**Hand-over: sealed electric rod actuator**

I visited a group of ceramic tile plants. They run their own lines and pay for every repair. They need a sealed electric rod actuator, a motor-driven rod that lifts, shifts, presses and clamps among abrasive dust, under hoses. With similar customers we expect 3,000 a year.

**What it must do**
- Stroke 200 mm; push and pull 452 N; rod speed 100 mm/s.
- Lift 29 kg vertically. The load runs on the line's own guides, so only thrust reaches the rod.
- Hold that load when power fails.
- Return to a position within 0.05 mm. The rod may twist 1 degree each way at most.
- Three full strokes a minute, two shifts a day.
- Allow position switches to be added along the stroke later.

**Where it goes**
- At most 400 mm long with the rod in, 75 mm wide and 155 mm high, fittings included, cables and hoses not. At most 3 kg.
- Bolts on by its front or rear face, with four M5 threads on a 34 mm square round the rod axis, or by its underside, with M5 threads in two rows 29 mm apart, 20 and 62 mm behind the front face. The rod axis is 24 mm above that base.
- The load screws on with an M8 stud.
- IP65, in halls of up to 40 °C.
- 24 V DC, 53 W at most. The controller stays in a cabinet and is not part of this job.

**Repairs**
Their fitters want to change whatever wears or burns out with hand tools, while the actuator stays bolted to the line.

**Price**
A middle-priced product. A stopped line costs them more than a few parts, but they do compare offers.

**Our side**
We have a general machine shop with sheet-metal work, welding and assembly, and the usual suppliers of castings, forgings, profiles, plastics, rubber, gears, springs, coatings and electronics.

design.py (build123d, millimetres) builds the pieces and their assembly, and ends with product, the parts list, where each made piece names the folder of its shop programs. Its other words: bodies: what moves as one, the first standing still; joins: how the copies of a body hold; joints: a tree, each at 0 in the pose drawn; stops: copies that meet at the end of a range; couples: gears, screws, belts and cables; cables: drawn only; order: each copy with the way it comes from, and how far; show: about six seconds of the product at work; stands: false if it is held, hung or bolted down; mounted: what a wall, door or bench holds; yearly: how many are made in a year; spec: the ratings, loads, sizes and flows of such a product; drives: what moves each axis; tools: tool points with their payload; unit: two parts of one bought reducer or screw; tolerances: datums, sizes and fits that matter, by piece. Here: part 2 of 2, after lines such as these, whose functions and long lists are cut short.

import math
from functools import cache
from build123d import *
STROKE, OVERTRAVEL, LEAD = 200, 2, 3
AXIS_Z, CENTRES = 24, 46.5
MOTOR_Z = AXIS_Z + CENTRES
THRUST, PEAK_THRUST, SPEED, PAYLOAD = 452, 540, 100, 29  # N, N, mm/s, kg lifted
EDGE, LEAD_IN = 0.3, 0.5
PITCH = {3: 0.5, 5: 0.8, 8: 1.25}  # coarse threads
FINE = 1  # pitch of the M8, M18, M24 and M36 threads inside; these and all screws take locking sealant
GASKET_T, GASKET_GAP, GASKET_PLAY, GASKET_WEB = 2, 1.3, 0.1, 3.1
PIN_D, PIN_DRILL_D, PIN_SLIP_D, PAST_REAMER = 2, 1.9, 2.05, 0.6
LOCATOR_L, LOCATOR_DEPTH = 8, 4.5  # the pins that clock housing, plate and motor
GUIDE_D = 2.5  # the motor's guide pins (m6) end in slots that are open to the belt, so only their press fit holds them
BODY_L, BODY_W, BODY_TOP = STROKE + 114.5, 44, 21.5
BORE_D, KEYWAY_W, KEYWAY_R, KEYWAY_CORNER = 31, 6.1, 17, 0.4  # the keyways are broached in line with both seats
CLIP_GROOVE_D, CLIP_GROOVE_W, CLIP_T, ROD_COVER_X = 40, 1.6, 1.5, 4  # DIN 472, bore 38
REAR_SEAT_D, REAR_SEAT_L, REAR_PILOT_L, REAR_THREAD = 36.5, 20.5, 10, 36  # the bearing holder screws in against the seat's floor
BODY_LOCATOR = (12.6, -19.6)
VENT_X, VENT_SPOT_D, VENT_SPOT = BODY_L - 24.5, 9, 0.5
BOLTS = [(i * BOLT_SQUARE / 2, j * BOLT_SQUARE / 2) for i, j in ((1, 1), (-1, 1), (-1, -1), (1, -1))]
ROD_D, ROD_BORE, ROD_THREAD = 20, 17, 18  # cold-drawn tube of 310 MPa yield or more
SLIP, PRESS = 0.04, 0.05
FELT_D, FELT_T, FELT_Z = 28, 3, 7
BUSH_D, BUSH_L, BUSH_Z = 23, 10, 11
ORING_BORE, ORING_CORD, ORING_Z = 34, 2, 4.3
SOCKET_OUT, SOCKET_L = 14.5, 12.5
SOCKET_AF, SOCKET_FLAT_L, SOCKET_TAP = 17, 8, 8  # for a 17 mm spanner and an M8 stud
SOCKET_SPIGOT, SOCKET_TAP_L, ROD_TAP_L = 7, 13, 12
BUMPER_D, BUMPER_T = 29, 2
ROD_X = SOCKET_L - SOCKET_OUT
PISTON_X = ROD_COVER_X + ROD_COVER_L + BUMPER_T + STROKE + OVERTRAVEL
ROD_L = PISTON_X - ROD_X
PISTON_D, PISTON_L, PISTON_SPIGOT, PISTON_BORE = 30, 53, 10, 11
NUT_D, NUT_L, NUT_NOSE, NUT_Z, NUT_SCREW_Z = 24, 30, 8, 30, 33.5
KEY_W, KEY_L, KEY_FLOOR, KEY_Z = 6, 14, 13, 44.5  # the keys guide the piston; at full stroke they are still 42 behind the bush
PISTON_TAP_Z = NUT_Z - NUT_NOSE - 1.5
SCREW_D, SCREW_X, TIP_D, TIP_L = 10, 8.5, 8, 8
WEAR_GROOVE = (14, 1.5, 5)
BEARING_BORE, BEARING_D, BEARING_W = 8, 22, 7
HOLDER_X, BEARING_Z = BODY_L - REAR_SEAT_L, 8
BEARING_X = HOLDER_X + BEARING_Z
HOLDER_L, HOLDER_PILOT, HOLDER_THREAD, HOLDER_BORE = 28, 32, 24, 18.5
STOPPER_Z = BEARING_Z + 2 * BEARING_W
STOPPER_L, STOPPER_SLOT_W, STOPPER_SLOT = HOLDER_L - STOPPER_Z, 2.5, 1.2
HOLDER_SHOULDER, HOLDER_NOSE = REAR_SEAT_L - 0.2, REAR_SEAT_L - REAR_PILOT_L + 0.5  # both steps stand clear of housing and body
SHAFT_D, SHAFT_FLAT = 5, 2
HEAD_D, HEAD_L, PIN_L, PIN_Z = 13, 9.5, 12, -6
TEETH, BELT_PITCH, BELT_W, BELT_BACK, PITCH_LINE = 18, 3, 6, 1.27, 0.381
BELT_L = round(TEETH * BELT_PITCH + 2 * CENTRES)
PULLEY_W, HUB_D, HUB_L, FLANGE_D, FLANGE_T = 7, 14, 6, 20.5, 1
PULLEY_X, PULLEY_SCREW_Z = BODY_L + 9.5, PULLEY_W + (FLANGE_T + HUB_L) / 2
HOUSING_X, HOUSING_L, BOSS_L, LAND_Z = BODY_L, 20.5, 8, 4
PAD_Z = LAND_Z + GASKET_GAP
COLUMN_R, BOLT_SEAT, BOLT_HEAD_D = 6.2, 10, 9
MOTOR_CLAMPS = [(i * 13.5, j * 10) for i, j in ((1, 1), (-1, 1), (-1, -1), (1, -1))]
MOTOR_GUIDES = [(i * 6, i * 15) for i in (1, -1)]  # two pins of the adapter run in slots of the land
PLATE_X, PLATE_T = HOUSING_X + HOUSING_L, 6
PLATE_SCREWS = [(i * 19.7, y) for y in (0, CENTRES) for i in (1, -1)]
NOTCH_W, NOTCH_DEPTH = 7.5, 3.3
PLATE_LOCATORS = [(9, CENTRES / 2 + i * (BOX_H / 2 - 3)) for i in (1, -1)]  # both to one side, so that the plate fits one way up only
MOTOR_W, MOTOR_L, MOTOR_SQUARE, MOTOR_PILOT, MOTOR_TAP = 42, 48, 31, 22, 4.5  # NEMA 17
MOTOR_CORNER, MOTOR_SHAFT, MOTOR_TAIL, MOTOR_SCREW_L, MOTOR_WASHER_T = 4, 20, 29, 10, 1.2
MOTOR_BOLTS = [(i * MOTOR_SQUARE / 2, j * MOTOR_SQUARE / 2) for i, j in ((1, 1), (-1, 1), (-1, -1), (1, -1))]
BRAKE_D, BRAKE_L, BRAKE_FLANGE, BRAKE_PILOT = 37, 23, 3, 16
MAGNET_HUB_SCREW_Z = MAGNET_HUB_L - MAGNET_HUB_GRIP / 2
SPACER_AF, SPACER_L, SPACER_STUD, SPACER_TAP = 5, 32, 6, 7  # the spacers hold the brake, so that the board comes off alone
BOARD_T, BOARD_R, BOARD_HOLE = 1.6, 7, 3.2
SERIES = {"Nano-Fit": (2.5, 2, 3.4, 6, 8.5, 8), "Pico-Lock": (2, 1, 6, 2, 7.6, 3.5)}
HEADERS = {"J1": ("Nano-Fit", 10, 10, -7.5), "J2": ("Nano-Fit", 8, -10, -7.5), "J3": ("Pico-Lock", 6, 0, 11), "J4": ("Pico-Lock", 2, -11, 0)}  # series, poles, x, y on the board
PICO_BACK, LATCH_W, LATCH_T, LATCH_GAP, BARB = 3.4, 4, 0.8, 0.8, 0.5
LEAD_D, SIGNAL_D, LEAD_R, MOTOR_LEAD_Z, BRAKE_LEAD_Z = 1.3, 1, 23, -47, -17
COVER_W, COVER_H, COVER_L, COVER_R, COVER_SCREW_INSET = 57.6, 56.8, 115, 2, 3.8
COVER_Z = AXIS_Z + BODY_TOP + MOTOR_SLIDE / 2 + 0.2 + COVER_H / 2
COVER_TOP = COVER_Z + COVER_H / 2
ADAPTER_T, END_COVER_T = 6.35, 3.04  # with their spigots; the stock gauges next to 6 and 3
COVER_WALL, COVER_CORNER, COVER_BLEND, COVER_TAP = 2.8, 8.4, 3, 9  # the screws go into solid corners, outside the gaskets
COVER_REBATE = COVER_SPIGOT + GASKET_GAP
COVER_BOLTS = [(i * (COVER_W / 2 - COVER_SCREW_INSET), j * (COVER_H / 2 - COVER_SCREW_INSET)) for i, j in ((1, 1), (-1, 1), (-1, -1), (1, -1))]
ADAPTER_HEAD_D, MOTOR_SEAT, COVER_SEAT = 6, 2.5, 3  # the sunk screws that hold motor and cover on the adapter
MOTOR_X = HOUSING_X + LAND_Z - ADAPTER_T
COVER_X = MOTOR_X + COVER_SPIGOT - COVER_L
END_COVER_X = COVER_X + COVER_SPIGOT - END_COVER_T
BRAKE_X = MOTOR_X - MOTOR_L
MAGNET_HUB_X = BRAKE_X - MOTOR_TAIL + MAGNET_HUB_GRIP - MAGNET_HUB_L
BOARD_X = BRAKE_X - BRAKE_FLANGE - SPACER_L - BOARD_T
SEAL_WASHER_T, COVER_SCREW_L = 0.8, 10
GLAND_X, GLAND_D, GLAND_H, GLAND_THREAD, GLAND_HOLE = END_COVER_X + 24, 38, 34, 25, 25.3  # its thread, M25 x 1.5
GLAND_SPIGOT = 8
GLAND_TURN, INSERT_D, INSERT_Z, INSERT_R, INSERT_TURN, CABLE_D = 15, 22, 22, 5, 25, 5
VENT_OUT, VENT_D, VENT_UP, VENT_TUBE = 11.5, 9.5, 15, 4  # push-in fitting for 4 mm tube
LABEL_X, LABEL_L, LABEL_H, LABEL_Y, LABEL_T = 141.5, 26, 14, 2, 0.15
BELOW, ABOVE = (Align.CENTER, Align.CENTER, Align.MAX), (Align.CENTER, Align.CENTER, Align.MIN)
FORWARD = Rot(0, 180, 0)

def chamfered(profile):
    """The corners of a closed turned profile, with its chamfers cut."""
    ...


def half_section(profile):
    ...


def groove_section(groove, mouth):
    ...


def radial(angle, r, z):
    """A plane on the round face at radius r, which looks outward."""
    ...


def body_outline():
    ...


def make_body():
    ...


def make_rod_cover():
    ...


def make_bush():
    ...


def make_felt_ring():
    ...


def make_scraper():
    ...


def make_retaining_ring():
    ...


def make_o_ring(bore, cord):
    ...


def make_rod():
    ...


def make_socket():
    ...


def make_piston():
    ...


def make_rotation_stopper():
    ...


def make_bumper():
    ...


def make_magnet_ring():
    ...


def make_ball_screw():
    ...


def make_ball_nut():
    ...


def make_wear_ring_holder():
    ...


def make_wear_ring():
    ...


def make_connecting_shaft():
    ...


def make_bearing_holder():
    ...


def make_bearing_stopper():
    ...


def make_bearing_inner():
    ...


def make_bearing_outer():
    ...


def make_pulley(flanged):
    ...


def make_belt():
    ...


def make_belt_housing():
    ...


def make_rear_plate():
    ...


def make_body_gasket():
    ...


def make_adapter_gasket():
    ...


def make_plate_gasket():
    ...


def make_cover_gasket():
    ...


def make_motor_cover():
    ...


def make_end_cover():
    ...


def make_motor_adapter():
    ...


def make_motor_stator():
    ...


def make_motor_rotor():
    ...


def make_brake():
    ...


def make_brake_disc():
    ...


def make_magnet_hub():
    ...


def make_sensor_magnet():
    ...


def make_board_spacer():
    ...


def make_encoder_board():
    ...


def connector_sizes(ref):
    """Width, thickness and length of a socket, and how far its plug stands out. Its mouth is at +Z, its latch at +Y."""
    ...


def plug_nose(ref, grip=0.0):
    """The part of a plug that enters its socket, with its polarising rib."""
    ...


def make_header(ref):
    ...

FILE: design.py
def make_plug(ref):
    width, thick, length, out = connector_sizes(ref)
    latched = HEADERS[ref][0] == "Nano-Fit"
    with BuildPart() as plug:
        add(plug_nose(ref, -0.1 if latched else PRESS))
        with Locations((0, 0, length)):
            Box(width, thick, out, align=ABOVE)
        if latched:
            back, hook = LATCH_GAP + LATCH_T, LATCH_GAP - 0.1 - BARB
            with BuildSketch(Plane.YZ):  # a lever with a hook at one end and a thumb pad at the other
                with Locations((thick / 2, length)):
                    Polygon((0, 4), (0, 3), (LATCH_GAP, 3), (LATCH_GAP, -3.05), (hook, -3.05), (LATCH_GAP, -4.5), (back, -4.5),
                            (back, 4), (back + 1, out), (LATCH_GAP + 1, out), (LATCH_GAP, 4), align=None)
            extrude(amount=LATCH_W / 2, both=True)
    return plug.part


# ---------------------------------------------------------------- Gland, vent and label
def make_gland():
    with BuildPart() as gland:  # body and cap nut in one, as tightened on the insert
        revolve(half_section([(GLAND_THREAD, -GLAND_SPIGOT, 0.8), (GLAND_THREAD, 0), (GLAND_D, 0), (GLAND_D, 3, EDGE), (37, 3), (37, 8.5, 1), (31, 8.5), (31, 10),
                              (37, 10, LEAD_IN), (37, 13), (GLAND_D, 13), (GLAND_D, 24, LEAD_IN), (35.5, 24), (35, GLAND_H), (INSERT_D, GLAND_H, LEAD_IN),
                              (INSERT_D, INSERT_Z), (18, INSERT_Z), (18, -GLAND_SPIGOT, LEAD_IN)]), Axis.Z)
        fillet(gland.edges().group_by(Axis.Z)[-1].sort_by(SortBy.LENGTH)[-1], 4)
        revolve(groove_section((27, 0, 1.15), 31), Axis.Z, mode=Mode.SUBTRACT)
        for z, height, flats in ((3, 5.5, 34), (13, 11, 35.6)):
            with BuildSketch(Plane.XY.offset(z)):
                Circle(GLAND_D)
                RegularPolygon(flats / 2, 6, major_radius=False, mode=Mode.SUBTRACT)
            extrude(amount=height, mode=Mode.SUBTRACT)
        with BuildSketch(Plane.XY.offset(13)):
            for turn in (-7, 0, 7):
                with PolarLocations(GLAND_D / 2, 6, turn):
                    Rectangle(1.8, 1)
        extrude(amount=11, mode=Mode.SUBTRACT)
        with BuildSketch(Plane.XY.offset(24.5)):
            with PolarLocations(18, 48):
                Rectangle(2.2, 0.9)
        extrude(amount=9, mode=Mode.SUBTRACT)
    return gland.part


def make_gland_insert():
    with BuildPart() as insert:
        Cylinder(INSERT_D / 2, GLAND_H - INSERT_Z - 1, align=ABOVE)
        with PolarLocations(INSERT_R, 2, -90, 90, endpoint=True):
            Hole(CABLE_D / 2)
        with Locations((0, 0, GLAND_H - INSERT_Z - 1)), PolarLocations(INSERT_R, 2, 90, 90, endpoint=True):
            Cylinder(3, 2.5, align=ABOVE)  # the blanking plugs of the two spare holes
        fillet(insert.edges().group_by(Axis.Z)[-1], 1)
    return insert.part


def make_vent_stud():
    with BuildPart() as stud:
        Cylinder(5 / 2, 4, align=BELOW)
        Cylinder(4, 1, align=ABOVE)  # with its captive seal washer
        with BuildSketch(Plane.XY.offset(1)):
            RegularPolygon(3.5, 6, major_radius=False)
        extrude(amount=VENT_OUT - VENT_D / 2 - 1)
        Cylinder(VENT_TUBE / 2, VENT_OUT - 2, align=ABOVE)
        Hole(1.25)
    return stud.part


def make_vent_elbow():
    with BuildPart() as elbow:
        with Locations((0, 0, -VENT_D / 2)):
            Cylinder(VENT_D / 2, VENT_D / 2 + VENT_UP - 2.5, align=ABOVE)
        fillet(elbow.edges().group_by(Axis.Z)[0], 2)
        Cylinder(3, VENT_UP, align=ABOVE)
        with Locations((0, 0, VENT_UP)):
            Cylinder(VENT_D / 2 - 0.2, 1.5, align=BELOW)  # the release button
            Hole(VENT_TUBE / 2, depth=VENT_UP - 2)
        with Locations(radial(90, VENT_D / 2, 0)):
            Cylinder(3.8, VENT_D / 2, align=BELOW)
            Hole(1.25, depth=VENT_D / 2 + 1.25)
            Hole(VENT_TUBE / 2, depth=VENT_D / 2 - 2)
        Cylinder(1.25, 3, align=ABOVE, mode=Mode.SUBTRACT)
    return elbow.part


def make_label():
    with BuildPart() as label:
        with BuildSketch():
            Circle(BODY_W / 2 + LABEL_T)
            Rectangle(BODY_W + 2 * LABEL_T, AXIS_Z, align=(Align.CENTER, Align.MAX))
            add(body_outline(), mode=Mode.SUBTRACT)
            with Locations((0, LABEL_Y)):
                Rectangle(BODY_W, LABEL_H, align=(Align.MAX, Align.CENTER), mode=Mode.INTERSECT)
        extrude(amount=LABEL_L)
    return label.part


# ---------------------------------------------------------------- Fasteners
def shank(size, length):
    return [(0, -length), (size, -length, 0.12 * size), (size, 0)]


def make_cap_screw(size, length):
    head, key = {3: (5.5, 2.5), 5: (8.5, 4)}[size]
    with BuildPart() as screw:
        revolve(half_section([*shank(size, length), (head, 0), (head, size, size / 10), (0, size)]), Axis.Z)
        with BuildSketch(Plane.XY.offset(size)):
            RegularPolygon(key / 2, 6, major_radius=False)
        extrude(amount=-0.55 * size, mode=Mode.SUBTRACT)
    return screw.part


def make_motor_screw():
    with BuildPart() as screw:
        add(make_cap_screw(3, MOTOR_SCREW_L))
        Cylinder(5.6 / 2, MOTOR_WASHER_T, align=BELOW)  # its captive spring washer
        with Locations((0, 0, -MOTOR_WASHER_T)):
            Cylinder(7 / 2, 0.5, align=ABOVE)  # its captive plain washer
    return screw.part


def make_cover_screw():
    head, rim, height = 5.7, 0.25, 1.65
    with BuildPart() as screw:
        with BuildSketch(Plane.XZ):
            with BuildLine():
                Polyline([(d / 2, z) for d, z in [(2.3, height), (0, height), *chamfered([*shank(3, COVER_SCREW_L), (head, 0), (head, rim)])]])
                RadiusArc((head / 2, rim), (2.3 / 2, height), -3)
            make_face()
        revolve(axis=Axis.Z)
        with BuildSketch(Plane.XY.offset(height)):
            RegularPolygon(1, 6, major_radius=False)
        extrude(amount=-1.1, mode=Mode.SUBTRACT)
    return screw.part


def make_set_screw(length):
    with BuildPart() as screw:
        revolve(half_section([*shank(3, length), (0, 0)]), Axis.Z)
        with BuildSketch():
            RegularPolygon(0.75, 6, major_radius=False)
        extrude(amount=-1.5, mode=Mode.SUBTRACT)
    return screw.part


def make_nut(size, flats, height):
    with BuildPart() as nut:
        revolve(half_section([(flats * 1.16, 0, 1), (flats * 1.16, height, 1), (size, height), (size, 0)]), Axis.Z)
        with BuildSketch():
            RegularPolygon(flats / 2, 6, major_radius=False)
        extrude(amount=height, mode=Mode.INTERSECT)
    return nut.part


def make_seal_washer():
    with BuildPart() as washer:  # its rubber lip keeps it on the screw
        Cylinder(5.8 / 2, SEAL_WASHER_T, align=ABOVE)
        Hole(3 / 2)
    return washer.part


def make_pin(d, length):
    with BuildPart() as pin:
        Cylinder(d / 2, length, align=ABOVE)
        chamfer(pin.edges().filter_by(GeomType.CIRCLE), d / 10)
    return pin.part


def make_spring_pin():
    with BuildPart() as pin:  # drawn a little larger than its hole, on which it presses
        revolve(half_section([(PIN_D + SLIP, 0, 0.2), (PIN_D + SLIP, PIN_L, 0.2), (1.2, PIN_L), (1.2, 0)]), Axis.Z)
        Box(PIN_D, 0.2, PIN_L, align=(Align.MIN, Align.CENTER, Align.MIN), mode=Mode.SUBTRACT)
    return pin.part


# ---------------------------------------------------------------- Places
def at(x, z=AXIS_Z, across=(0, 0)):
    """On the axis at height z, or beside it, with the piece's Z toward the rear and its Y up."""
    return Pos(x, across[0], z + across[1]) * Plane.YZ.location


BACK_TO_BACK = at(BEARING_X), at(BEARING_X + 2 * BEARING_W) * FORWARD
SCREW_PULLEY, MOTOR_PULLEY = at(PULLEY_X), at(PULLEY_X + PULLEY_W, MOTOR_Z) * FORWARD
PULLEY_SCREWS = [radial(90, SHAFT_FLAT + 4, PULLEY_SCREW_Z).location, radial(0, SHAFT_D / 2 + 4, PULLEY_SCREW_Z).location]
SET_SCREWS = [*[place * hole for place in (SCREW_PULLEY, MOTOR_PULLEY) for hole in PULLEY_SCREWS],
              at(MAGNET_HUB_X, MOTOR_Z) * radial(90, SHAFT_FLAT + 4, MAGNET_HUB_SCREW_Z).location]
GLAND = Pos(GLAND_X, 0, COVER_TOP)
BOARD = at(BOARD_X, MOTOR_Z)
# The cables' sockets stand upright on the board's front, latch down; those of the leads lie on its back and open toward its edge.
HEADER_TURNS = {"J1": Rot(180, 0, 0), "J2": Rot(180, 0, 0), **{
    ref: Rot(0, 0, turn) * Pos(0, -PICO_BACK, BOARD_T + connector_sizes(ref)[1] / 2) * Rot(-90, 0, 0) for ref, turn in (("J3", 0), ("J4", 90))}}
HEADER_PLACES = {ref: BOARD * Pos(x, y, 0) * HEADER_TURNS[ref] for ref, (_, _, x, y) in HEADERS.items()}
VENT_Y = VENT_SPOT - BODY_W / 2

if __name__ == "__main__":
    bumper, key, cover_gasket, spacer = make_bumper(), make_rotation_stopper(), make_cover_gasket(), make_board_spacer()
    inner, outer = make_bearing_inner(), make_bearing_outer()
    housing_screw, motor_screw, cover_screw = make_cap_screw(5, 20), make_motor_screw(), make_cover_screw()
    short_screw, long_screw, set_screw = make_cap_screw(3, 6), make_cap_screw(3, 8), make_set_screw(4)
    seal_washer, locator, guide = make_seal_washer(), make_pin(PIN_D, LOCATOR_L), make_pin(GUIDE_D, LOCATOR_L)
    assembly = Compound(children=[
        at(0) * make_body(),  # Body-1
        at(ROD_COVER_X) * make_rod_cover(),  # Rod cover-1
        at(ROD_COVER_X + BUSH_Z) * make_bush(),  # Bush-1
        at(ROD_COVER_X + FELT_Z) * make_felt_ring(),  # Felt ring-1
        at(ROD_COVER_X) * make_scraper(),  # Scraper-1
        at(ROD_COVER_X + ORING_Z) * make_o_ring(ORING_BORE, ORING_CORD),  # Rod cover O-ring-1
        at(ROD_COVER_X - CLIP_T) * make_retaining_ring(),  # Retaining ring-1
        at(ROD_X) * make_rod(),  # Rod-1
        at(-SOCKET_OUT) * make_socket(),  # Socket-1
        at(PISTON_X) * make_piston(),  # Piston-1
        at(PISTON_X) * make_magnet_ring(),  # Magnet ring-1
        *[at(PISTON_X) * radial(angle, KEY_FLOOR, KEY_Z).location * key for angle in (90, 270)],  # Rotation stopper
        at(PISTON_X - BUMPER_T) * bumper,  # Bumper-1
        at(HOLDER_X - BUMPER_T) * bumper,  # Bumper-2
        at(PISTON_X + NUT_Z) * make_ball_nut(),  # Ball nut-1
        at(PISTON_X) * radial(90, (NUT_D - SLIP) / 2 + 3, NUT_SCREW_Z).location * make_set_screw(3),  # Lock screw-1
        at(SCREW_X) * make_ball_screw(),  # Ball screw-1
        at(SCREW_X) * make_wear_ring_holder(),  # Wear ring holder-1
        at(SCREW_X + WEAR_GROOVE[1] + 0.1) * make_wear_ring(),  # Wear ring-1
        at(BEARING_X) * make_connecting_shaft(),  # Connecting shaft-1
        at(BEARING_X) * radial(90, -PIN_L / 2, PIN_Z).location * make_spring_pin(),  # Pin-1
        at(HOLDER_X) * make_bearing_holder(),  # Bearing holder-1
        *[place * inner for place in BACK_TO_BACK],  # Bearing inner ring
        *[place * outer for place in BACK_TO_BACK],  # Bearing outer ring
        at(HOLDER_X + STOPPER_Z) * make_nut(BEARING_BORE, 13, 4),  # Lock nut-1
        at(HOLDER_X + STOPPER_Z) * make_bearing_stopper(),  # Bearing stopper-1
        SCREW_PULLEY * make_pulley(flanged=True),  # Pulley-1
        MOTOR_PULLEY * make_pulley(flanged=False),  # Motor pulley-1
        *[place * set_screw for place in SET_SCREWS],  # Set screw
        at(PULLEY_X + (PULLEY_W - BELT_W) / 2) * make_belt(),  # Belt-1
        at(BODY_L - LOCATOR_DEPTH, AXIS_Z, BODY_LOCATOR) * locator,  # Locating pin-1
        *[at(PLATE_X - LOCATOR_DEPTH, AXIS_Z, p) * locator for p in PLATE_LOCATORS],  # Locating pin
        *[at(MOTOR_X + ADAPTER_T - LOCATOR_DEPTH, MOTOR_Z, p) * guide for p in MOTOR_GUIDES],  # Guide pin
        at(HOUSING_X + GASKET_GAP - GASKET_T) * make_body_gasket(),  # Body gasket-1
        at(HOUSING_X) * make_belt_housing(),  # Belt housing-1
        *[at(HOUSING_X + BOLT_SEAT, AXIS_Z, p) * housing_screw for p in BOLTS],  # Housing screw
        at(PLATE_X + GASKET_GAP - GASKET_T) * make_plate_gasket(),  # Plate gasket-1
        at(PLATE_X) * make_rear_plate(),  # Rear plate-1
        *[at(PLATE_X + PLATE_T - NOTCH_DEPTH, AXIS_Z, p) * long_screw for p in PLATE_SCREWS],  # Plate screw
        at(HOUSING_X + PAD_Z - GASKET_T, MOTOR_Z) * make_adapter_gasket(),  # Adapter gasket-1
        at(MOTOR_X, COVER_Z) * make_motor_adapter(),  # Motor adapter-1
        at(MOTOR_X, MOTOR_Z) * make_motor_stator(),  # Motor stator-1
        at(MOTOR_X, MOTOR_Z) * make_motor_rotor(),  # Motor rotor-1
        *[at(HOUSING_X + BOSS_L + MOTOR_WASHER_T, MOTOR_Z, p) * motor_screw for p in MOTOR_CLAMPS],  # Motor screw
        *[at(MOTOR_X + MOTOR_SEAT, MOTOR_Z, p) * short_screw for p in MOTOR_BOLTS],  # Adapter screw
        at(BRAKE_X, MOTOR_Z) * make_brake(),  # Brake-1
        at(BRAKE_X, MOTOR_Z) * make_brake_disc(),  # Brake disc-1
        at(MAGNET_HUB_X, MOTOR_Z) * make_magnet_hub(),  # Magnet hub-1
        at(MAGNET_HUB_X, MOTOR_Z) * make_sensor_magnet(),  # Sensor magnet-1
        *[at(BRAKE_X - BRAKE_FLANGE, MOTOR_Z, p) * FORWARD * spacer for p in MOTOR_BOLTS],  # Board spacer
        BOARD * make_encoder_board(),  # Encoder board-1
        *[at(BOARD_X, MOTOR_Z, p) * FORWARD * short_screw for p in MOTOR_BOLTS],  # Board screw
        HEADER_PLACES["J1"] * make_header("J1"),  # Encoder cable socket-1
        HEADER_PLACES["J1"] * make_plug("J1"),  # Encoder cable plug-1
        HEADER_PLACES["J2"] * make_header("J2"),  # Motor cable socket-1
        HEADER_PLACES["J2"] * make_plug("J2"),  # Motor cable plug-1
        HEADER_PLACES["J3"] * make_header("J3"),  # Motor lead socket-1
        HEADER_PLACES["J3"] * make_plug("J3"),  # Motor lead plug-1
        HEADER_PLACES["J4"] * make_header("J4"),  # Brake lead socket-1
        HEADER_PLACES["J4"] * make_plug("J4"),  # Brake lead plug-1
        *[at(x, COVER_Z) * cover_gasket for x in (COVER_X + COVER_L - COVER_REBATE, COVER_X + COVER_REBATE - GASKET_T)],  # Cover gasket
        at(COVER_X, COVER_Z) * make_motor_cover(),  # Motor cover-1
        *[at(MOTOR_X + COVER_SEAT, COVER_Z, p) * long_screw for p in COVER_BOLTS],  # Rear cover screw
        at(END_COVER_X, COVER_Z) * make_end_cover(),  # End cover-1
        *[at(END_COVER_X, COVER_Z, p) * FORWARD * seal_washer for p in COVER_BOLTS],  # Seal washer
        *[at(END_COVER_X - SEAL_WASHER_T, COVER_Z, p) * FORWARD * cover_screw for p in COVER_BOLTS],  # Cover screw
        GLAND * Rot(0, 0, GLAND_TURN) * make_gland(),  # Gland-1
        GLAND * Pos(0, 0, INSERT_Z) * Rot(0, 0, INSERT_TURN) * make_gland_insert(),  # Gland insert-1
        GLAND * Pos(0, 0, 0.575) * make_o_ring(27, 1.5),  # Gland O-ring-1
        GLAND * Pos(0, 0, -COVER_WALL - 5) * make_nut(GLAND_THREAD, 32, 5),  # Gland nut-1
        Pos(VENT_X, VENT_Y, AXIS_Z) * Rot(90, 0, 0) * make_vent_stud(),  # Vent stud-1
        Pos(VENT_X, VENT_Y - VENT_OUT, AXIS_Z) * make_vent_elbow(),  # Vent elbow-1
        at(LABEL_X) * make_label(),  # Label-1
    ])


# ---------------------------------------------------------------- The product
def made(folder, material, finish, **more):
    return {"folder": folder, "material": material, "finish": finish, **more}


def bought(name, material, finish, grams, **more):
    return {"bought": name, "material": material, "finish": finish, "grams": grams, **more}


def thread(male, d, pitch, z0, z1, x=0, y=0):
    return {"male": male, "d": d, "pitch": pitch, "from": [x, y, z0], "to": [x, y, z1]}


def copies(name, *numbers):
    return [f"{name}-{k}" for k in numbers or range(1, 5)]


def put(names, way=None, travel=20, **more):
    return {"put": [names] if isinstance(names, str) else names, **({"from": way, "travel": travel} if way else {}), **more}


def pulley_threads():
    return [{"male": False, "d": 3, "pitch": PITCH[3], "from": radial(a, HUB_D / 2, PULLEY_SCREW_Z).origin, "to": radial(a, SHAFT_D / 2, PULLEY_SCREW_Z).origin} for a in (0, 90)]


def wire_ends(ref):
    """Where the wires leave the plug in a socket, pole by pole, and which way."""
    series, poles, _, _ = HEADERS[ref]
    pitch, rows, _, _, length, out = SERIES[series]
    place, columns = HEADER_PLACES[ref] * Pos(0, 0, length + out), poles // rows
    ends = [(place * Pos(((columns - 1) / 2 - k % columns) * pitch, ((rows - 1) / 2 - k // columns) * pitch)).position for k in range(poles)]
    return ends, (place * Pos(0, 0, 1)).position - place.position


def wire(d, finish, *points):
    return {"d": d, "finish": finish, "through": [["frame", point, way] for point, way in points]}


def leads(ref, grommet_x, colours):
    """The wires from a socket, past the brake, to the grommet of motor or brake."""
    ends, way = wire_ends(ref)
    bend = LEAD_R - (ends[0] - BOARD.position).dot(way)
    return [wire(LEAD_D, f"{colour} plastic", (end, way), (end + way * bend + Vector(bend, 0, 0), REAR), (end + way * bend + Vector(grommet_x - end.X, 0, 0), REAR))
            for end, colour in zip(ends, colours)]


def cable(ref, angle, d, colours):
    """The loose cores loop from their plug to the jacket, which begins in the gland and runs on toward the controller."""
    hole = GLAND.position + Vector(INSERT_R, 0, 0).rotate(Axis.Z, angle)
    mouth, top, bend_r, run = Vector(0, 0, -GLAND_SPIGOT - 1), hole + Vector(0, 0, GLAND_H), 38, 32
    arc = [(top + Vector(1 - math.cos(a), 0, math.sin(a)) * bend_r, Vector(math.sin(a), 0, math.cos(a))) for a in map(math.radians, (0, 38, 76))]
    wires = [wire(CABLE_D, "#c4c4c2 rubber", (hole, UP), (hole + Vector(0, 0, INSERT_Z), UP), *arc, (arc[-1][0] + arc[-1][1] * run, arc[-1][1]))]
    ends, way = wire_ends(ref)
    for k, (end, colour) in enumerate(zip(ends, colours)):
        loop_r, core = ends[-1].Z + 5 - end.Z, hole + Vector((CABLE_D - d) / 2 - 0.2, 0, 0).rotate(Axis.Z, 360 * k / len(colours))
        loop = end + Vector(-loop_r, 0, loop_r)
        wires.append(wire(d, f"{colour} plastic", (end, way), (loop, UP), ((loop + core + mouth) / 2, [0.7, 0, 0.7]), (core + mouth, UP), (core, UP)))
    return wires


FRONT, REAR, UP, DOWN, NEAR, FAR = [-1, 0, 0], [1, 0, 0], [0, 0, 1], [0, 0, -1], [0, -1, 0], [0, 1, 0]
ANODISED, SILVER_PAINT, RUBBER = "anodised aluminium", "#b4bac4 paint", "#9a9ea5 rubber"
MOTOR = "stepper motor NEMA 17, 24 V 2 A 0.45 N m, six leads, double shaft"
BRAKE = "power-off brake 24 V 5 W 0.32 N m"
BALL_SCREW = "ball screw 10 x 3 C7 with cylindrical nut, ends machined"
BEARING = "angular contact ball bearing 708 A, 8 x 22 x 7, 30 degrees, matched back to back for a light preload, greased"
CABLE_GLAND = "cable gland M25 x 1.5 IP67 with slit four-hole insert and two blanking plugs"
VENT = "push-in elbow fitting M5 for 4 mm tube, with seal washer"
PULLEY = f"timing pulley 3GT, {TEETH} teeth, {SHAFT_D} bore, for {BELT_W} mm belt"
SPONGE = "foam"
MOTOR_COLOURS, BRAKE_COLOURS = ("black", "yellow", "green", "red", "white", "blue"), ("red", "black")
CONNECTORS = {"J1": "Encoder cable", "J2": "Motor cable", "J3": "Motor lead", "J4": "Brake lead"}

product = {
    "name": "Sealed electric rod actuator, size 25, motor on top",
    "yearly": 3000,
    "pieces": {
        "Body": made("body", "aluminium 6063-T6", ANODISED, threads=[thread(False, REAR_THREAD, FINE, BODY_L - REAR_PILOT_L, HOLDER_X)]),
        "Rod cover": made("rod_cover", "aluminium 6061-T6", ANODISED),
        "Bush": made("bush", "phosphor bronze", "bronze"),
        "Felt ring": made("felt_ring", "felt", "white felt"),
        "Rod": made("rod", "stainless steel 304", "chrome", threads=[
            thread(False, ROD_THREAD, FINE, 0, ROD_TAP_L), thread(False, ROD_THREAD, FINE, ROD_L, ROD_L - ROD_TAP_L)]),
        "Socket": made("socket", "stainless steel 303", "stainless steel", threads=[
            thread(True, ROD_THREAD, FINE, SOCKET_L + SOCKET_SPIGOT, SOCKET_L), thread(False, SOCKET_TAP, PITCH[SOCKET_TAP], 0, SOCKET_TAP_L)]),
        "Piston": made("piston", "aluminium 6061-T6", "aluminium", threads=[
            thread(True, ROD_THREAD, FINE, -PISTON_SPIGOT, 0), thread(False, ROD_THREAD, FINE, NUT_Z, PISTON_TAP_Z)]),
        "Rotation stopper": made("rotation_stopper", "acetal (POM)", "white plastic"),
        "Bumper": made("bumper", "TPU", "#c98a2b rubber"),
        "Wear ring holder": made("wear_ring_holder", "stainless steel 303", "stainless steel"),
        "Wear ring": made("wear_ring", "acetal (POM)", "white plastic", flexible=True),
        "Connecting shaft": made("connecting_shaft", "free-cutting steel 11SMnPb30", "nickel"),
        "Bearing holder": made("bearing_holder", "aluminium 6061-T6", "aluminium", threads=[
            thread(False, HOLDER_THREAD, FINE, HOLDER_L, STOPPER_Z), thread(True, REAR_THREAD, FINE, 0, HOLDER_NOSE)]),
        "Bearing stopper": made("bearing_stopper", "aluminium 6061-T6", "aluminium", threads=[thread(True, HOLDER_THREAD, FINE, 0, STOPPER_L)]),
        "Belt housing": made("belt_housing", "aluminium A380", SILVER_PAINT),
        "Rear plate": made("rear_plate", "aluminium A380", SILVER_PAINT),
        "Motor adapter": made("motor_adapter", "aluminium 6061-T6", ANODISED),
        "Motor cover": made("motor_cover", "aluminium 6063-T6", ANODISED),
        "End cover": made("end_cover", "aluminium 5052-H32", ANODISED),
        "Body gasket": made("body_gasket", SPONGE, "dark grey rubber"),
        "Adapter gasket": made("adapter_gasket", SPONGE, RUBBER),
        "Plate gasket": made("plate_gasket", SPONGE, RUBBER),
        "Cover gasket": made("cover_gasket", SPONGE, RUBBER),
        "Magnet hub": made("magnet_hub", "aluminium 6061-T6", "aluminium"),
        "Encoder board": made("encoder_board", "FR4", "green plastic"),
        "Motor stator": bought(MOTOR, "steel", "black paint", 300, threads=[
            thread(False, 3, PITCH[3], z, z + way * MOTOR_TAP, x, y) for z, way in ((0, -1), (-MOTOR_L, 1)) for x, y in MOTOR_BOLTS]),
        "Motor rotor": bought(MOTOR, "steel", "steel", 80),
        "Brake": bought(BRAKE, "steel", "zinc steel", 150),
        "Brake disc": bought(BRAKE, "steel", "dark grey paint", 10),
        "Ball screw": bought(BALL_SCREW, "steel", "steel", 155),
        "Ball nut": bought(BALL_SCREW, "steel", "steel", 85, threads=[thread(True, ROD_THREAD, FINE, -NUT_NOSE, 0)]),
        "Bearing inner ring": bought(BEARING, "steel", "steel", 4),
        "Bearing outer ring": bought(BEARING, "steel", "steel", 8),
        "Pulley": bought(f"{PULLEY}, two flanges", "aluminium", "aluminium", 6, threads=pulley_threads()),
        "Motor pulley": bought(f"{PULLEY}, no flanges", "aluminium", "aluminium", 5, threads=pulley_threads()),
        "Belt": bought(f"timing belt {BELT_L}-3GT-{BELT_W}, glass cords", "rubber", "black rubber", 2),
        "Scraper": bought("rod scraper 20 x 26 x 4.5, NBR in a stainless case", "rubber NBR", "#23282e rubber", 2),
        "Retaining ring": bought("internal circlip DIN 472 38 x 1.5", "stainless spring steel 301", "stainless steel", 4, flexible=True),
        "Magnet ring": bought("rubber-bonded neodymium magnet ring 24 x 29 x 4, split, Br 0.5 T, magnetised along its axis", "rubber", "#3a302c rubber", 4),
        "Sensor magnet": bought("magnet 6 x 2.5, magnetised across its diameter", "steel", "nickel", 0.5),
        "Rod cover O-ring": {"bought": f"ORING {ORING_BORE}x{ORING_CORD}", "material": "rubber NBR"},
        "Gland O-ring": {"bought": "ORING 27x1.5", "material": "rubber NBR"},
        "Gland": bought(CABLE_GLAND, "PA6", "#a6a8a9 plastic", 22, threads=[thread(True, GLAND_THREAD, 1.5, 0, -GLAND_SPIGOT)]),
        "Gland insert": bought(CABLE_GLAND, "rubber NBR", "#4a484c rubber", 5),
        "Gland nut": bought("gland lock nut M25 x 1.5", "PA6", "#a6a8a9 plastic", 3, threads=[thread(False, GLAND_THREAD, 1.5, 0, 5)]),
        "Vent stud": bought(VENT, "stainless steel", "stainless steel", 2.5, threads=[thread(True, 5, PITCH[5], 0, -4)]),
        "Vent elbow": bought(VENT, "PBT", "#e8e8e4 plastic", 1.5),
        "Label": bought("self-adhesive polyester rating label 26 x 14", "PET", "white plastic", 0.1),
        **{f"{name} {part}": bought(f"Molex {HEADERS[ref][0]} {kind}, {HEADERS[ref][1]} poles, keyed and latched, 5 A, 105 C", "PA6", "black plastic", 0.15 * HEADERS[ref][1])
           for ref, name in CONNECTORS.items() for part, kind in (("socket", "header"), ("plug", "plug"))},
        "Pin": bought(f"slotted spring pin ISO 8752 {PIN_D} x {PIN_L}", "stainless spring steel 301", "stainless steel", 0.2),
        "Locating pin": {"bought": f"ISO2338 {PIN_D}x{LOCATOR_L}"},
        "Guide pin": {"bought": f"ISO2338 {GUIDE_D}x{LOCATOR_L}"},
        "Lock nut": {"bought": "ISO4035 M8x1"},
        "Lock screw": {"bought": "ISO4026 M3x3"},
        "Set screw": {"bought": "ISO4026 M3x4"},
        "Housing screw": {"bought": "ISO4762 M5x20", "finish": "stainless steel"},
        "Plate screw": {"bought": "ISO4762 M3x8", "finish": "stainless steel"},
        "Cover screw": {"bought": f"ISO7380 M3x{COVER_SCREW_L}", "finish": "stainless steel"},
        "Rear cover screw": {"bought": "ISO4762 M3x8", "finish": "stainless steel"},
        "Adapter screw": {"bought": "ISO4762 M3x6"},
        "Motor screw": bought(f"socket head sems screw M3 x {MOTOR_SCREW_L} with captive spring and plain washers", "steel", "zinc steel", 1.1, threads=[
            thread(True, 3, PITCH[3], -MOTOR_SCREW_L, -2)]),
        "Board spacer": bought(f"hex standoff M3 x {SPACER_L}, male and female, {SPACER_AF} across flats", "aluminium", "aluminium", 1.8, threads=[
            thread(True, 3, PITCH[3], -SPACER_STUD, 0), thread(False, 3, PITCH[3], SPACER_L, SPACER_L - SPACER_TAP)]),
        "Board screw": {"bought": "ISO4762 M3x6"},
        "Seal washer": bought("bonded seal washer M3, stainless with NBR", "stainless steel", "stainless steel", 0.1),
    },
    "tolerances": {  # only its press fit keeps the bush from sliding rearward with the rod
        "Rod cover": {"features": [{"at": [BUSH_D / 2, 0, BUSH_Z + BUSH_L / 2], "size": "H7"}]},
        "Bush": {"features": [{"at": [(BUSH_D + PRESS) / 2, 0, BUSH_L / 2], "size": [-0.015, 0]}]},
    },
    "bodies": {
        "frame": ["Body-1"],
        "rod": ["Rod-1", "Socket-1", "Piston-1", "Magnet ring-1", "Bumper-1", "Ball nut-1", "Lock screw-1", *copies("Rotation stopper", 1, 2)],
        "screw": ["Ball screw-1", "Wear ring holder-1", "Wear ring-1", "Connecting shaft-1", "Pin-1", "Lock nut-1", "Pulley-1",
                  *copies("Bearing inner ring", 1, 2), *copies("Set screw", 1, 2)],
        "rotor": ["Motor rotor-1", "Brake disc-1", "Magnet hub-1", "Sensor magnet-1", "Motor pulley-1", *copies("Set screw", 3, 4, 5)],
    },
    "joins": [
        ["Bush-1", "Rod cover-1", "press"], ["Scraper-1", "Rod cover-1", "press"],
        ["Wear ring holder-1", "Ball screw-1", "press"], ["Pin-1", "Connecting shaft-1", "press"], ["Pin-1", "Ball screw-1", "press"],
        ["Connecting shaft-1", "Ball screw-1", "glue"],  # retaining compound fills the slip fit
        *[[key, "Piston-1", "press"] for key in copies("Rotation stopper", 1, 2)],
        *[[f"Locating pin-{k}", seat, "press"] for k, seat in enumerate(("Body-1", "Belt housing-1", "Belt housing-1"), 1)],
        *[[pin, "Motor adapter-1", "press"] for pin in copies("Guide pin", 1, 2)],
        ["Bumper-1", "Piston-1", "glue"], ["Bumper-2", "Bearing holder-1", "glue"], ["Sensor magnet-1", "Magnet hub-1", "glue"], ["Label-1", "Body-1", "glue"],
        ["Body gasket-1", "Belt housing-1", "glue"], ["Adapter gasket-1", "Belt housing-1", "glue"], ["Plate gasket-1", "Rear plate-1", "glue"],
        *[[gasket, "Motor cover-1", "glue"] for gasket in copies("Cover gasket", 1, 2)],
        ["Vent stud-1", "Vent elbow-1", "press"],  # one fitting as bought, whose elbow swivels stiffly on its stud
        *[[f"{name} socket-1", "Encoder board-1", "solder"] for name in CONNECTORS.values()],
        *[[f"{name} cable plug-1", f"{name} cable socket-1", "snap"] for name in ("Encoder", "Motor")],
        *[[f"{name} lead plug-1", f"{name} lead socket-1", "press"] for name in ("Motor", "Brake")],
    ],
    "joints": [
        {"name": "rod", "type": "slide", "on": "frame", "moves": "rod", "at": [ROD_COVER_X + BUSH_Z, 0, AXIS_Z], "axis": FRONT,
         "range": [-OVERTRAVEL, STROKE + OVERTRAVEL]},
        {"name": "screw", "type": "hinge", "on": "frame", "moves": "screw", "at": [BEARING_X + BEARING_W, 0, AXIS_Z], "axis": REAR},
        {"name": "motor", "type": "hinge", "on": "frame", "moves": "rotor", "at": [MOTOR_X, 0, MOTOR_Z], "axis": REAR},
    ],
    "stops": [
        {"joint": "rod", "at": -OVERTRAVEL, "between": ["Ball nut-1", "Bumper-2"]},
        {"joint": "rod", "at": STROKE + OVERTRAVEL, "between": ["Bumper-1", "Rod cover-1"]},
    ],
    "couples": [
        {"follows": "screw", "drive": "rod", "ratio": 360 / LEAD, "between": ["Ball screw-1", "Ball nut-1"], "unit": True},
        {"follows": "motor", "drive": "screw", "between": ["Motor pulley-1", "Pulley-1"], "belt": "Belt-1"},
    ],

    # Through the 1:1 belt and the 3 mm lead, at an efficiency of 0.8, 0.27 N m gives 452 N and 0.32 N m gives 540 N; 2,000 rpm gives 100 mm/s.
    # Lifting the payload at 3,000 mm/s2 takes 0.31 N m: 0.225 for load and rod, 0.024 for 40 N of seal drag, 0.063 for 1e-5 kg m2 of turning parts.
    # The stepper gives its peak up to 35 mm/s (23 W), so the full payload is lifted that fast; at 100 mm/s it gives 0.14 N m (29 W), which lifts 15 kg at 800 mm/s2.
    # The hanging payload puts 0.11 N m on the brake. The belt pulls 37 N at the peak and 52 N at a stall, of the 120 N that it may carry.
    "drives": [{"joint": "rod", "by": ["Motor stator-1", "Motor rotor-1"], "rated": THRUST, "peak": PEAK_THRUST, "speed": SPEED, "brake": True}],
    "tools": [{"on": "Socket-1", "at": [-SOCKET_OUT, 0, AXIS_Z], "payload_kg": PAYLOAD}],
    # Rails, all from the controller in its cabinet, whose stop input cuts the first two:
    #   24 V, 2 A    stepper driver -> motor cable, poles 3 to 8 -> J2 -> J3 -> the motor's six leads (A, COM A, /A, B, COM B, /B)
    #   24 V, 0.2 A  brake output -> motor cable, poles 1 and 2 -> J2 -> J4 -> the brake's two leads; D1 clamps its switch-off surge at 40 V,
    #                so that the coil's current dies at once and the brake closes in about 20 ms, within 3 mm of fall
    #   5 V, 0.1 A   encoder supply -> encoder cable -> J1 -> sensor U1 and line driver U2; A, /A, B, /B and the shield return in the same cable
    "cables": [
        *cable("J2", INSERT_TURN - 90, LEAD_D, (*BRAKE_COLOURS, *MOTOR_COLOURS)),
        *cable("J1", INSERT_TURN, SIGNAL_D, ("red", "black", "brown", "white", "orange", "yellow", "green")),
        *leads("J3", MOTOR_X + MOTOR_LEAD_Z, MOTOR_COLOURS), *leads("J4", BRAKE_X + BRAKE_LEAD_Z, BRAKE_COLOURS),
    ],
    "order": [
        {"group": "holder", "steps": [
            put("Bearing holder-1"), put("Bumper-2", FRONT),
            *[put([f"Bearing outer ring-{k}", f"Bearing inner ring-{k}"], REAR, 30) for k in (1, 2)]]},
        {"group": "piston", "steps": [put("Piston-1"), put("Magnet ring-1", FRONT, 45), put("Bumper-1", FRONT)]},
        {"group": "spindle", "steps": [
            put(["Ball screw-1", "Ball nut-1"]), put("Connecting shaft-1", REAR), put("Pin-1", UP),
            put("@holder", REAR, 50), put("Lock nut-1", REAR, 30),  # 2 N m, against the screw's flats
            put("Bearing stopper-1", REAR, 30), put("Pulley-1", REAR), put("Set screw-1", UP), put("Set screw-2", FAR),
            put("@piston", FRONT, 280), put("Wear ring holder-1", FRONT), put("Wear ring-1", FRONT), put("Rod-1", FRONT, 240),
            put("Socket-1", FRONT),  # 20 N m, against the ball nut's flats, seats all three M18 threads
            put("Lock screw-1", UP), put("Rotation stopper-1", UP), put("Rotation stopper-2", DOWN)]},
        {"group": "nose", "steps": [
            put("Rod cover-1"), put("Bush-1", REAR), put("Felt ring-1", FRONT), put("Scraper-1", FRONT), put("Rod cover O-ring-1", FRONT)]},
        {"group": "housing", "steps": [put("Belt housing-1"), put(copies("Locating pin", 2, 3), REAR), put(["Body gasket-1", "Adapter gasket-1"], FRONT)]},
        {"group": "plate", "steps": [put("Rear plate-1"), put("Plate gasket-1", FRONT)]},
        {"group": "adapter", "steps": [put("Motor adapter-1"), put(copies("Guide pin", 1, 2), REAR)]},
        {"group": "magnet", "steps": [put("Magnet hub-1"), put("Sensor magnet-1", FRONT)]},
        {"group": "board", "steps": [
            put("Encoder board-1"), put(["Motor lead socket-1", "Brake lead socket-1"], REAR), put(["Encoder cable socket-1", "Motor cable socket-1"], FRONT)]},
        {"group": "gland", "steps": [put("Gland-1"), put("Gland O-ring-1", DOWN)]},
        {"group": "cover", "steps": [
            put("Motor cover-1"), put("@gland", UP), put("Gland nut-1", path=[[0, 0, -8], [-50, 0, 0]]), put("Cover gasket-1", REAR), put("Cover gasket-2", FRONT)]},
        *[{"group": f"screw {k}", "steps": [put(f"Cover screw-{k}"), put(f"Seal washer-{k}", REAR)]} for k in range(1, 5)],
        {"group": "motor", "steps": [
            put(["Motor stator-1", "Motor rotor-1"]), put("@adapter", REAR, 30), put(copies("Adapter screw"), REAR), put("Motor pulley-1", REAR),
            put("Set screw-3", UP), put("Set screw-4", NEAR), put(["Brake-1", "Brake disc-1"], FRONT, 35),
            put("@magnet", FRONT), put("Set screw-5", UP), put(copies("Board spacer"), FRONT, 40), put("@board", FRONT),
            put(copies("Board screw"), FRONT), put("Motor lead plug-1", UP), put("Brake lead plug-1", NEAR),
            put("@cover", FRONT, 120), put(copies("Rear cover screw"), REAR),
            put(["Encoder cable plug-1", "Motor cable plug-1"], FRONT, 35),  # each is first passed down through the open gland
            put("Gland insert-1", UP), put("End cover-1", FRONT), *[put(f"@screw {k}", FRONT) for k in range(1, 5)]]},
        put("Body-1"), put("@spindle", REAR, 335),  # the keys' round ends find the keyways; the holder is screwed home by its flats, 15 N m
        put("@nose", FRONT, 45), put("Retaining ring-1", FRONT, 25),  # the O-ring is greased, and slides in over both lead-ins
        put("Locating pin-1", REAR), put("@housing", REAR, 30), put(copies("Housing screw"), REAR, 35),  # 5 N m
        put("@motor", path=[[-20, 0, 0], [0, 0, 60]]),
        put("Belt-1", in_place="wound"),  # hooked between the flanges of the screw's pulley, and walked onto the motor's
        put(copies("Motor screw"), REAR, 30),  # 1 N m, while a gauge pulls the motor up its guide slots with 40 N more than its weight
        put("@plate", REAR), put(copies("Plate screw"), REAR),
        put(["Vent stud-1", "Vent elbow-1"], NEAR), put("Label-1", NEAR),
    ],
    "show": [
        {"move": {"rod": STROKE - 20}, "seconds": 1.9, "steady": True}, {"move": {"rod": STROKE}, "seconds": 1},
        {"move": {"rod": STROKE / 2}, "seconds": 1.6}, {"move": {"rod": 0}, "seconds": 1.6},
    ],
    "stands": False,
    "mounted": ["Body-1"],
    "spec": {
        "size": [PLATE_X + PLATE_T + SOCKET_OUT, None, None], "grams": 2400, "volts": 24, "watts": 53, "ip": 65,
        "mates": [["Socket-1", "M8"], ["Body-1", "holes 34"], ["Rear plate-1", "holes 34"], ["Motor adapter-1", "NEMA 17"]],
        "loads": [{"on": "Socket-1", "newtons": THRUST, "way": way} for way in (REAR, FRONT)],
        "flows": [{"of": "air", "bar": 0.1, "in": [VENT_X, VENT_Y - VENT_OUT, AXIS_Z + VENT_UP - 1], "out": [STROKE / 2, -(ROD_D + BORE_D) / 4, AXIS_Z]}],
    },
}
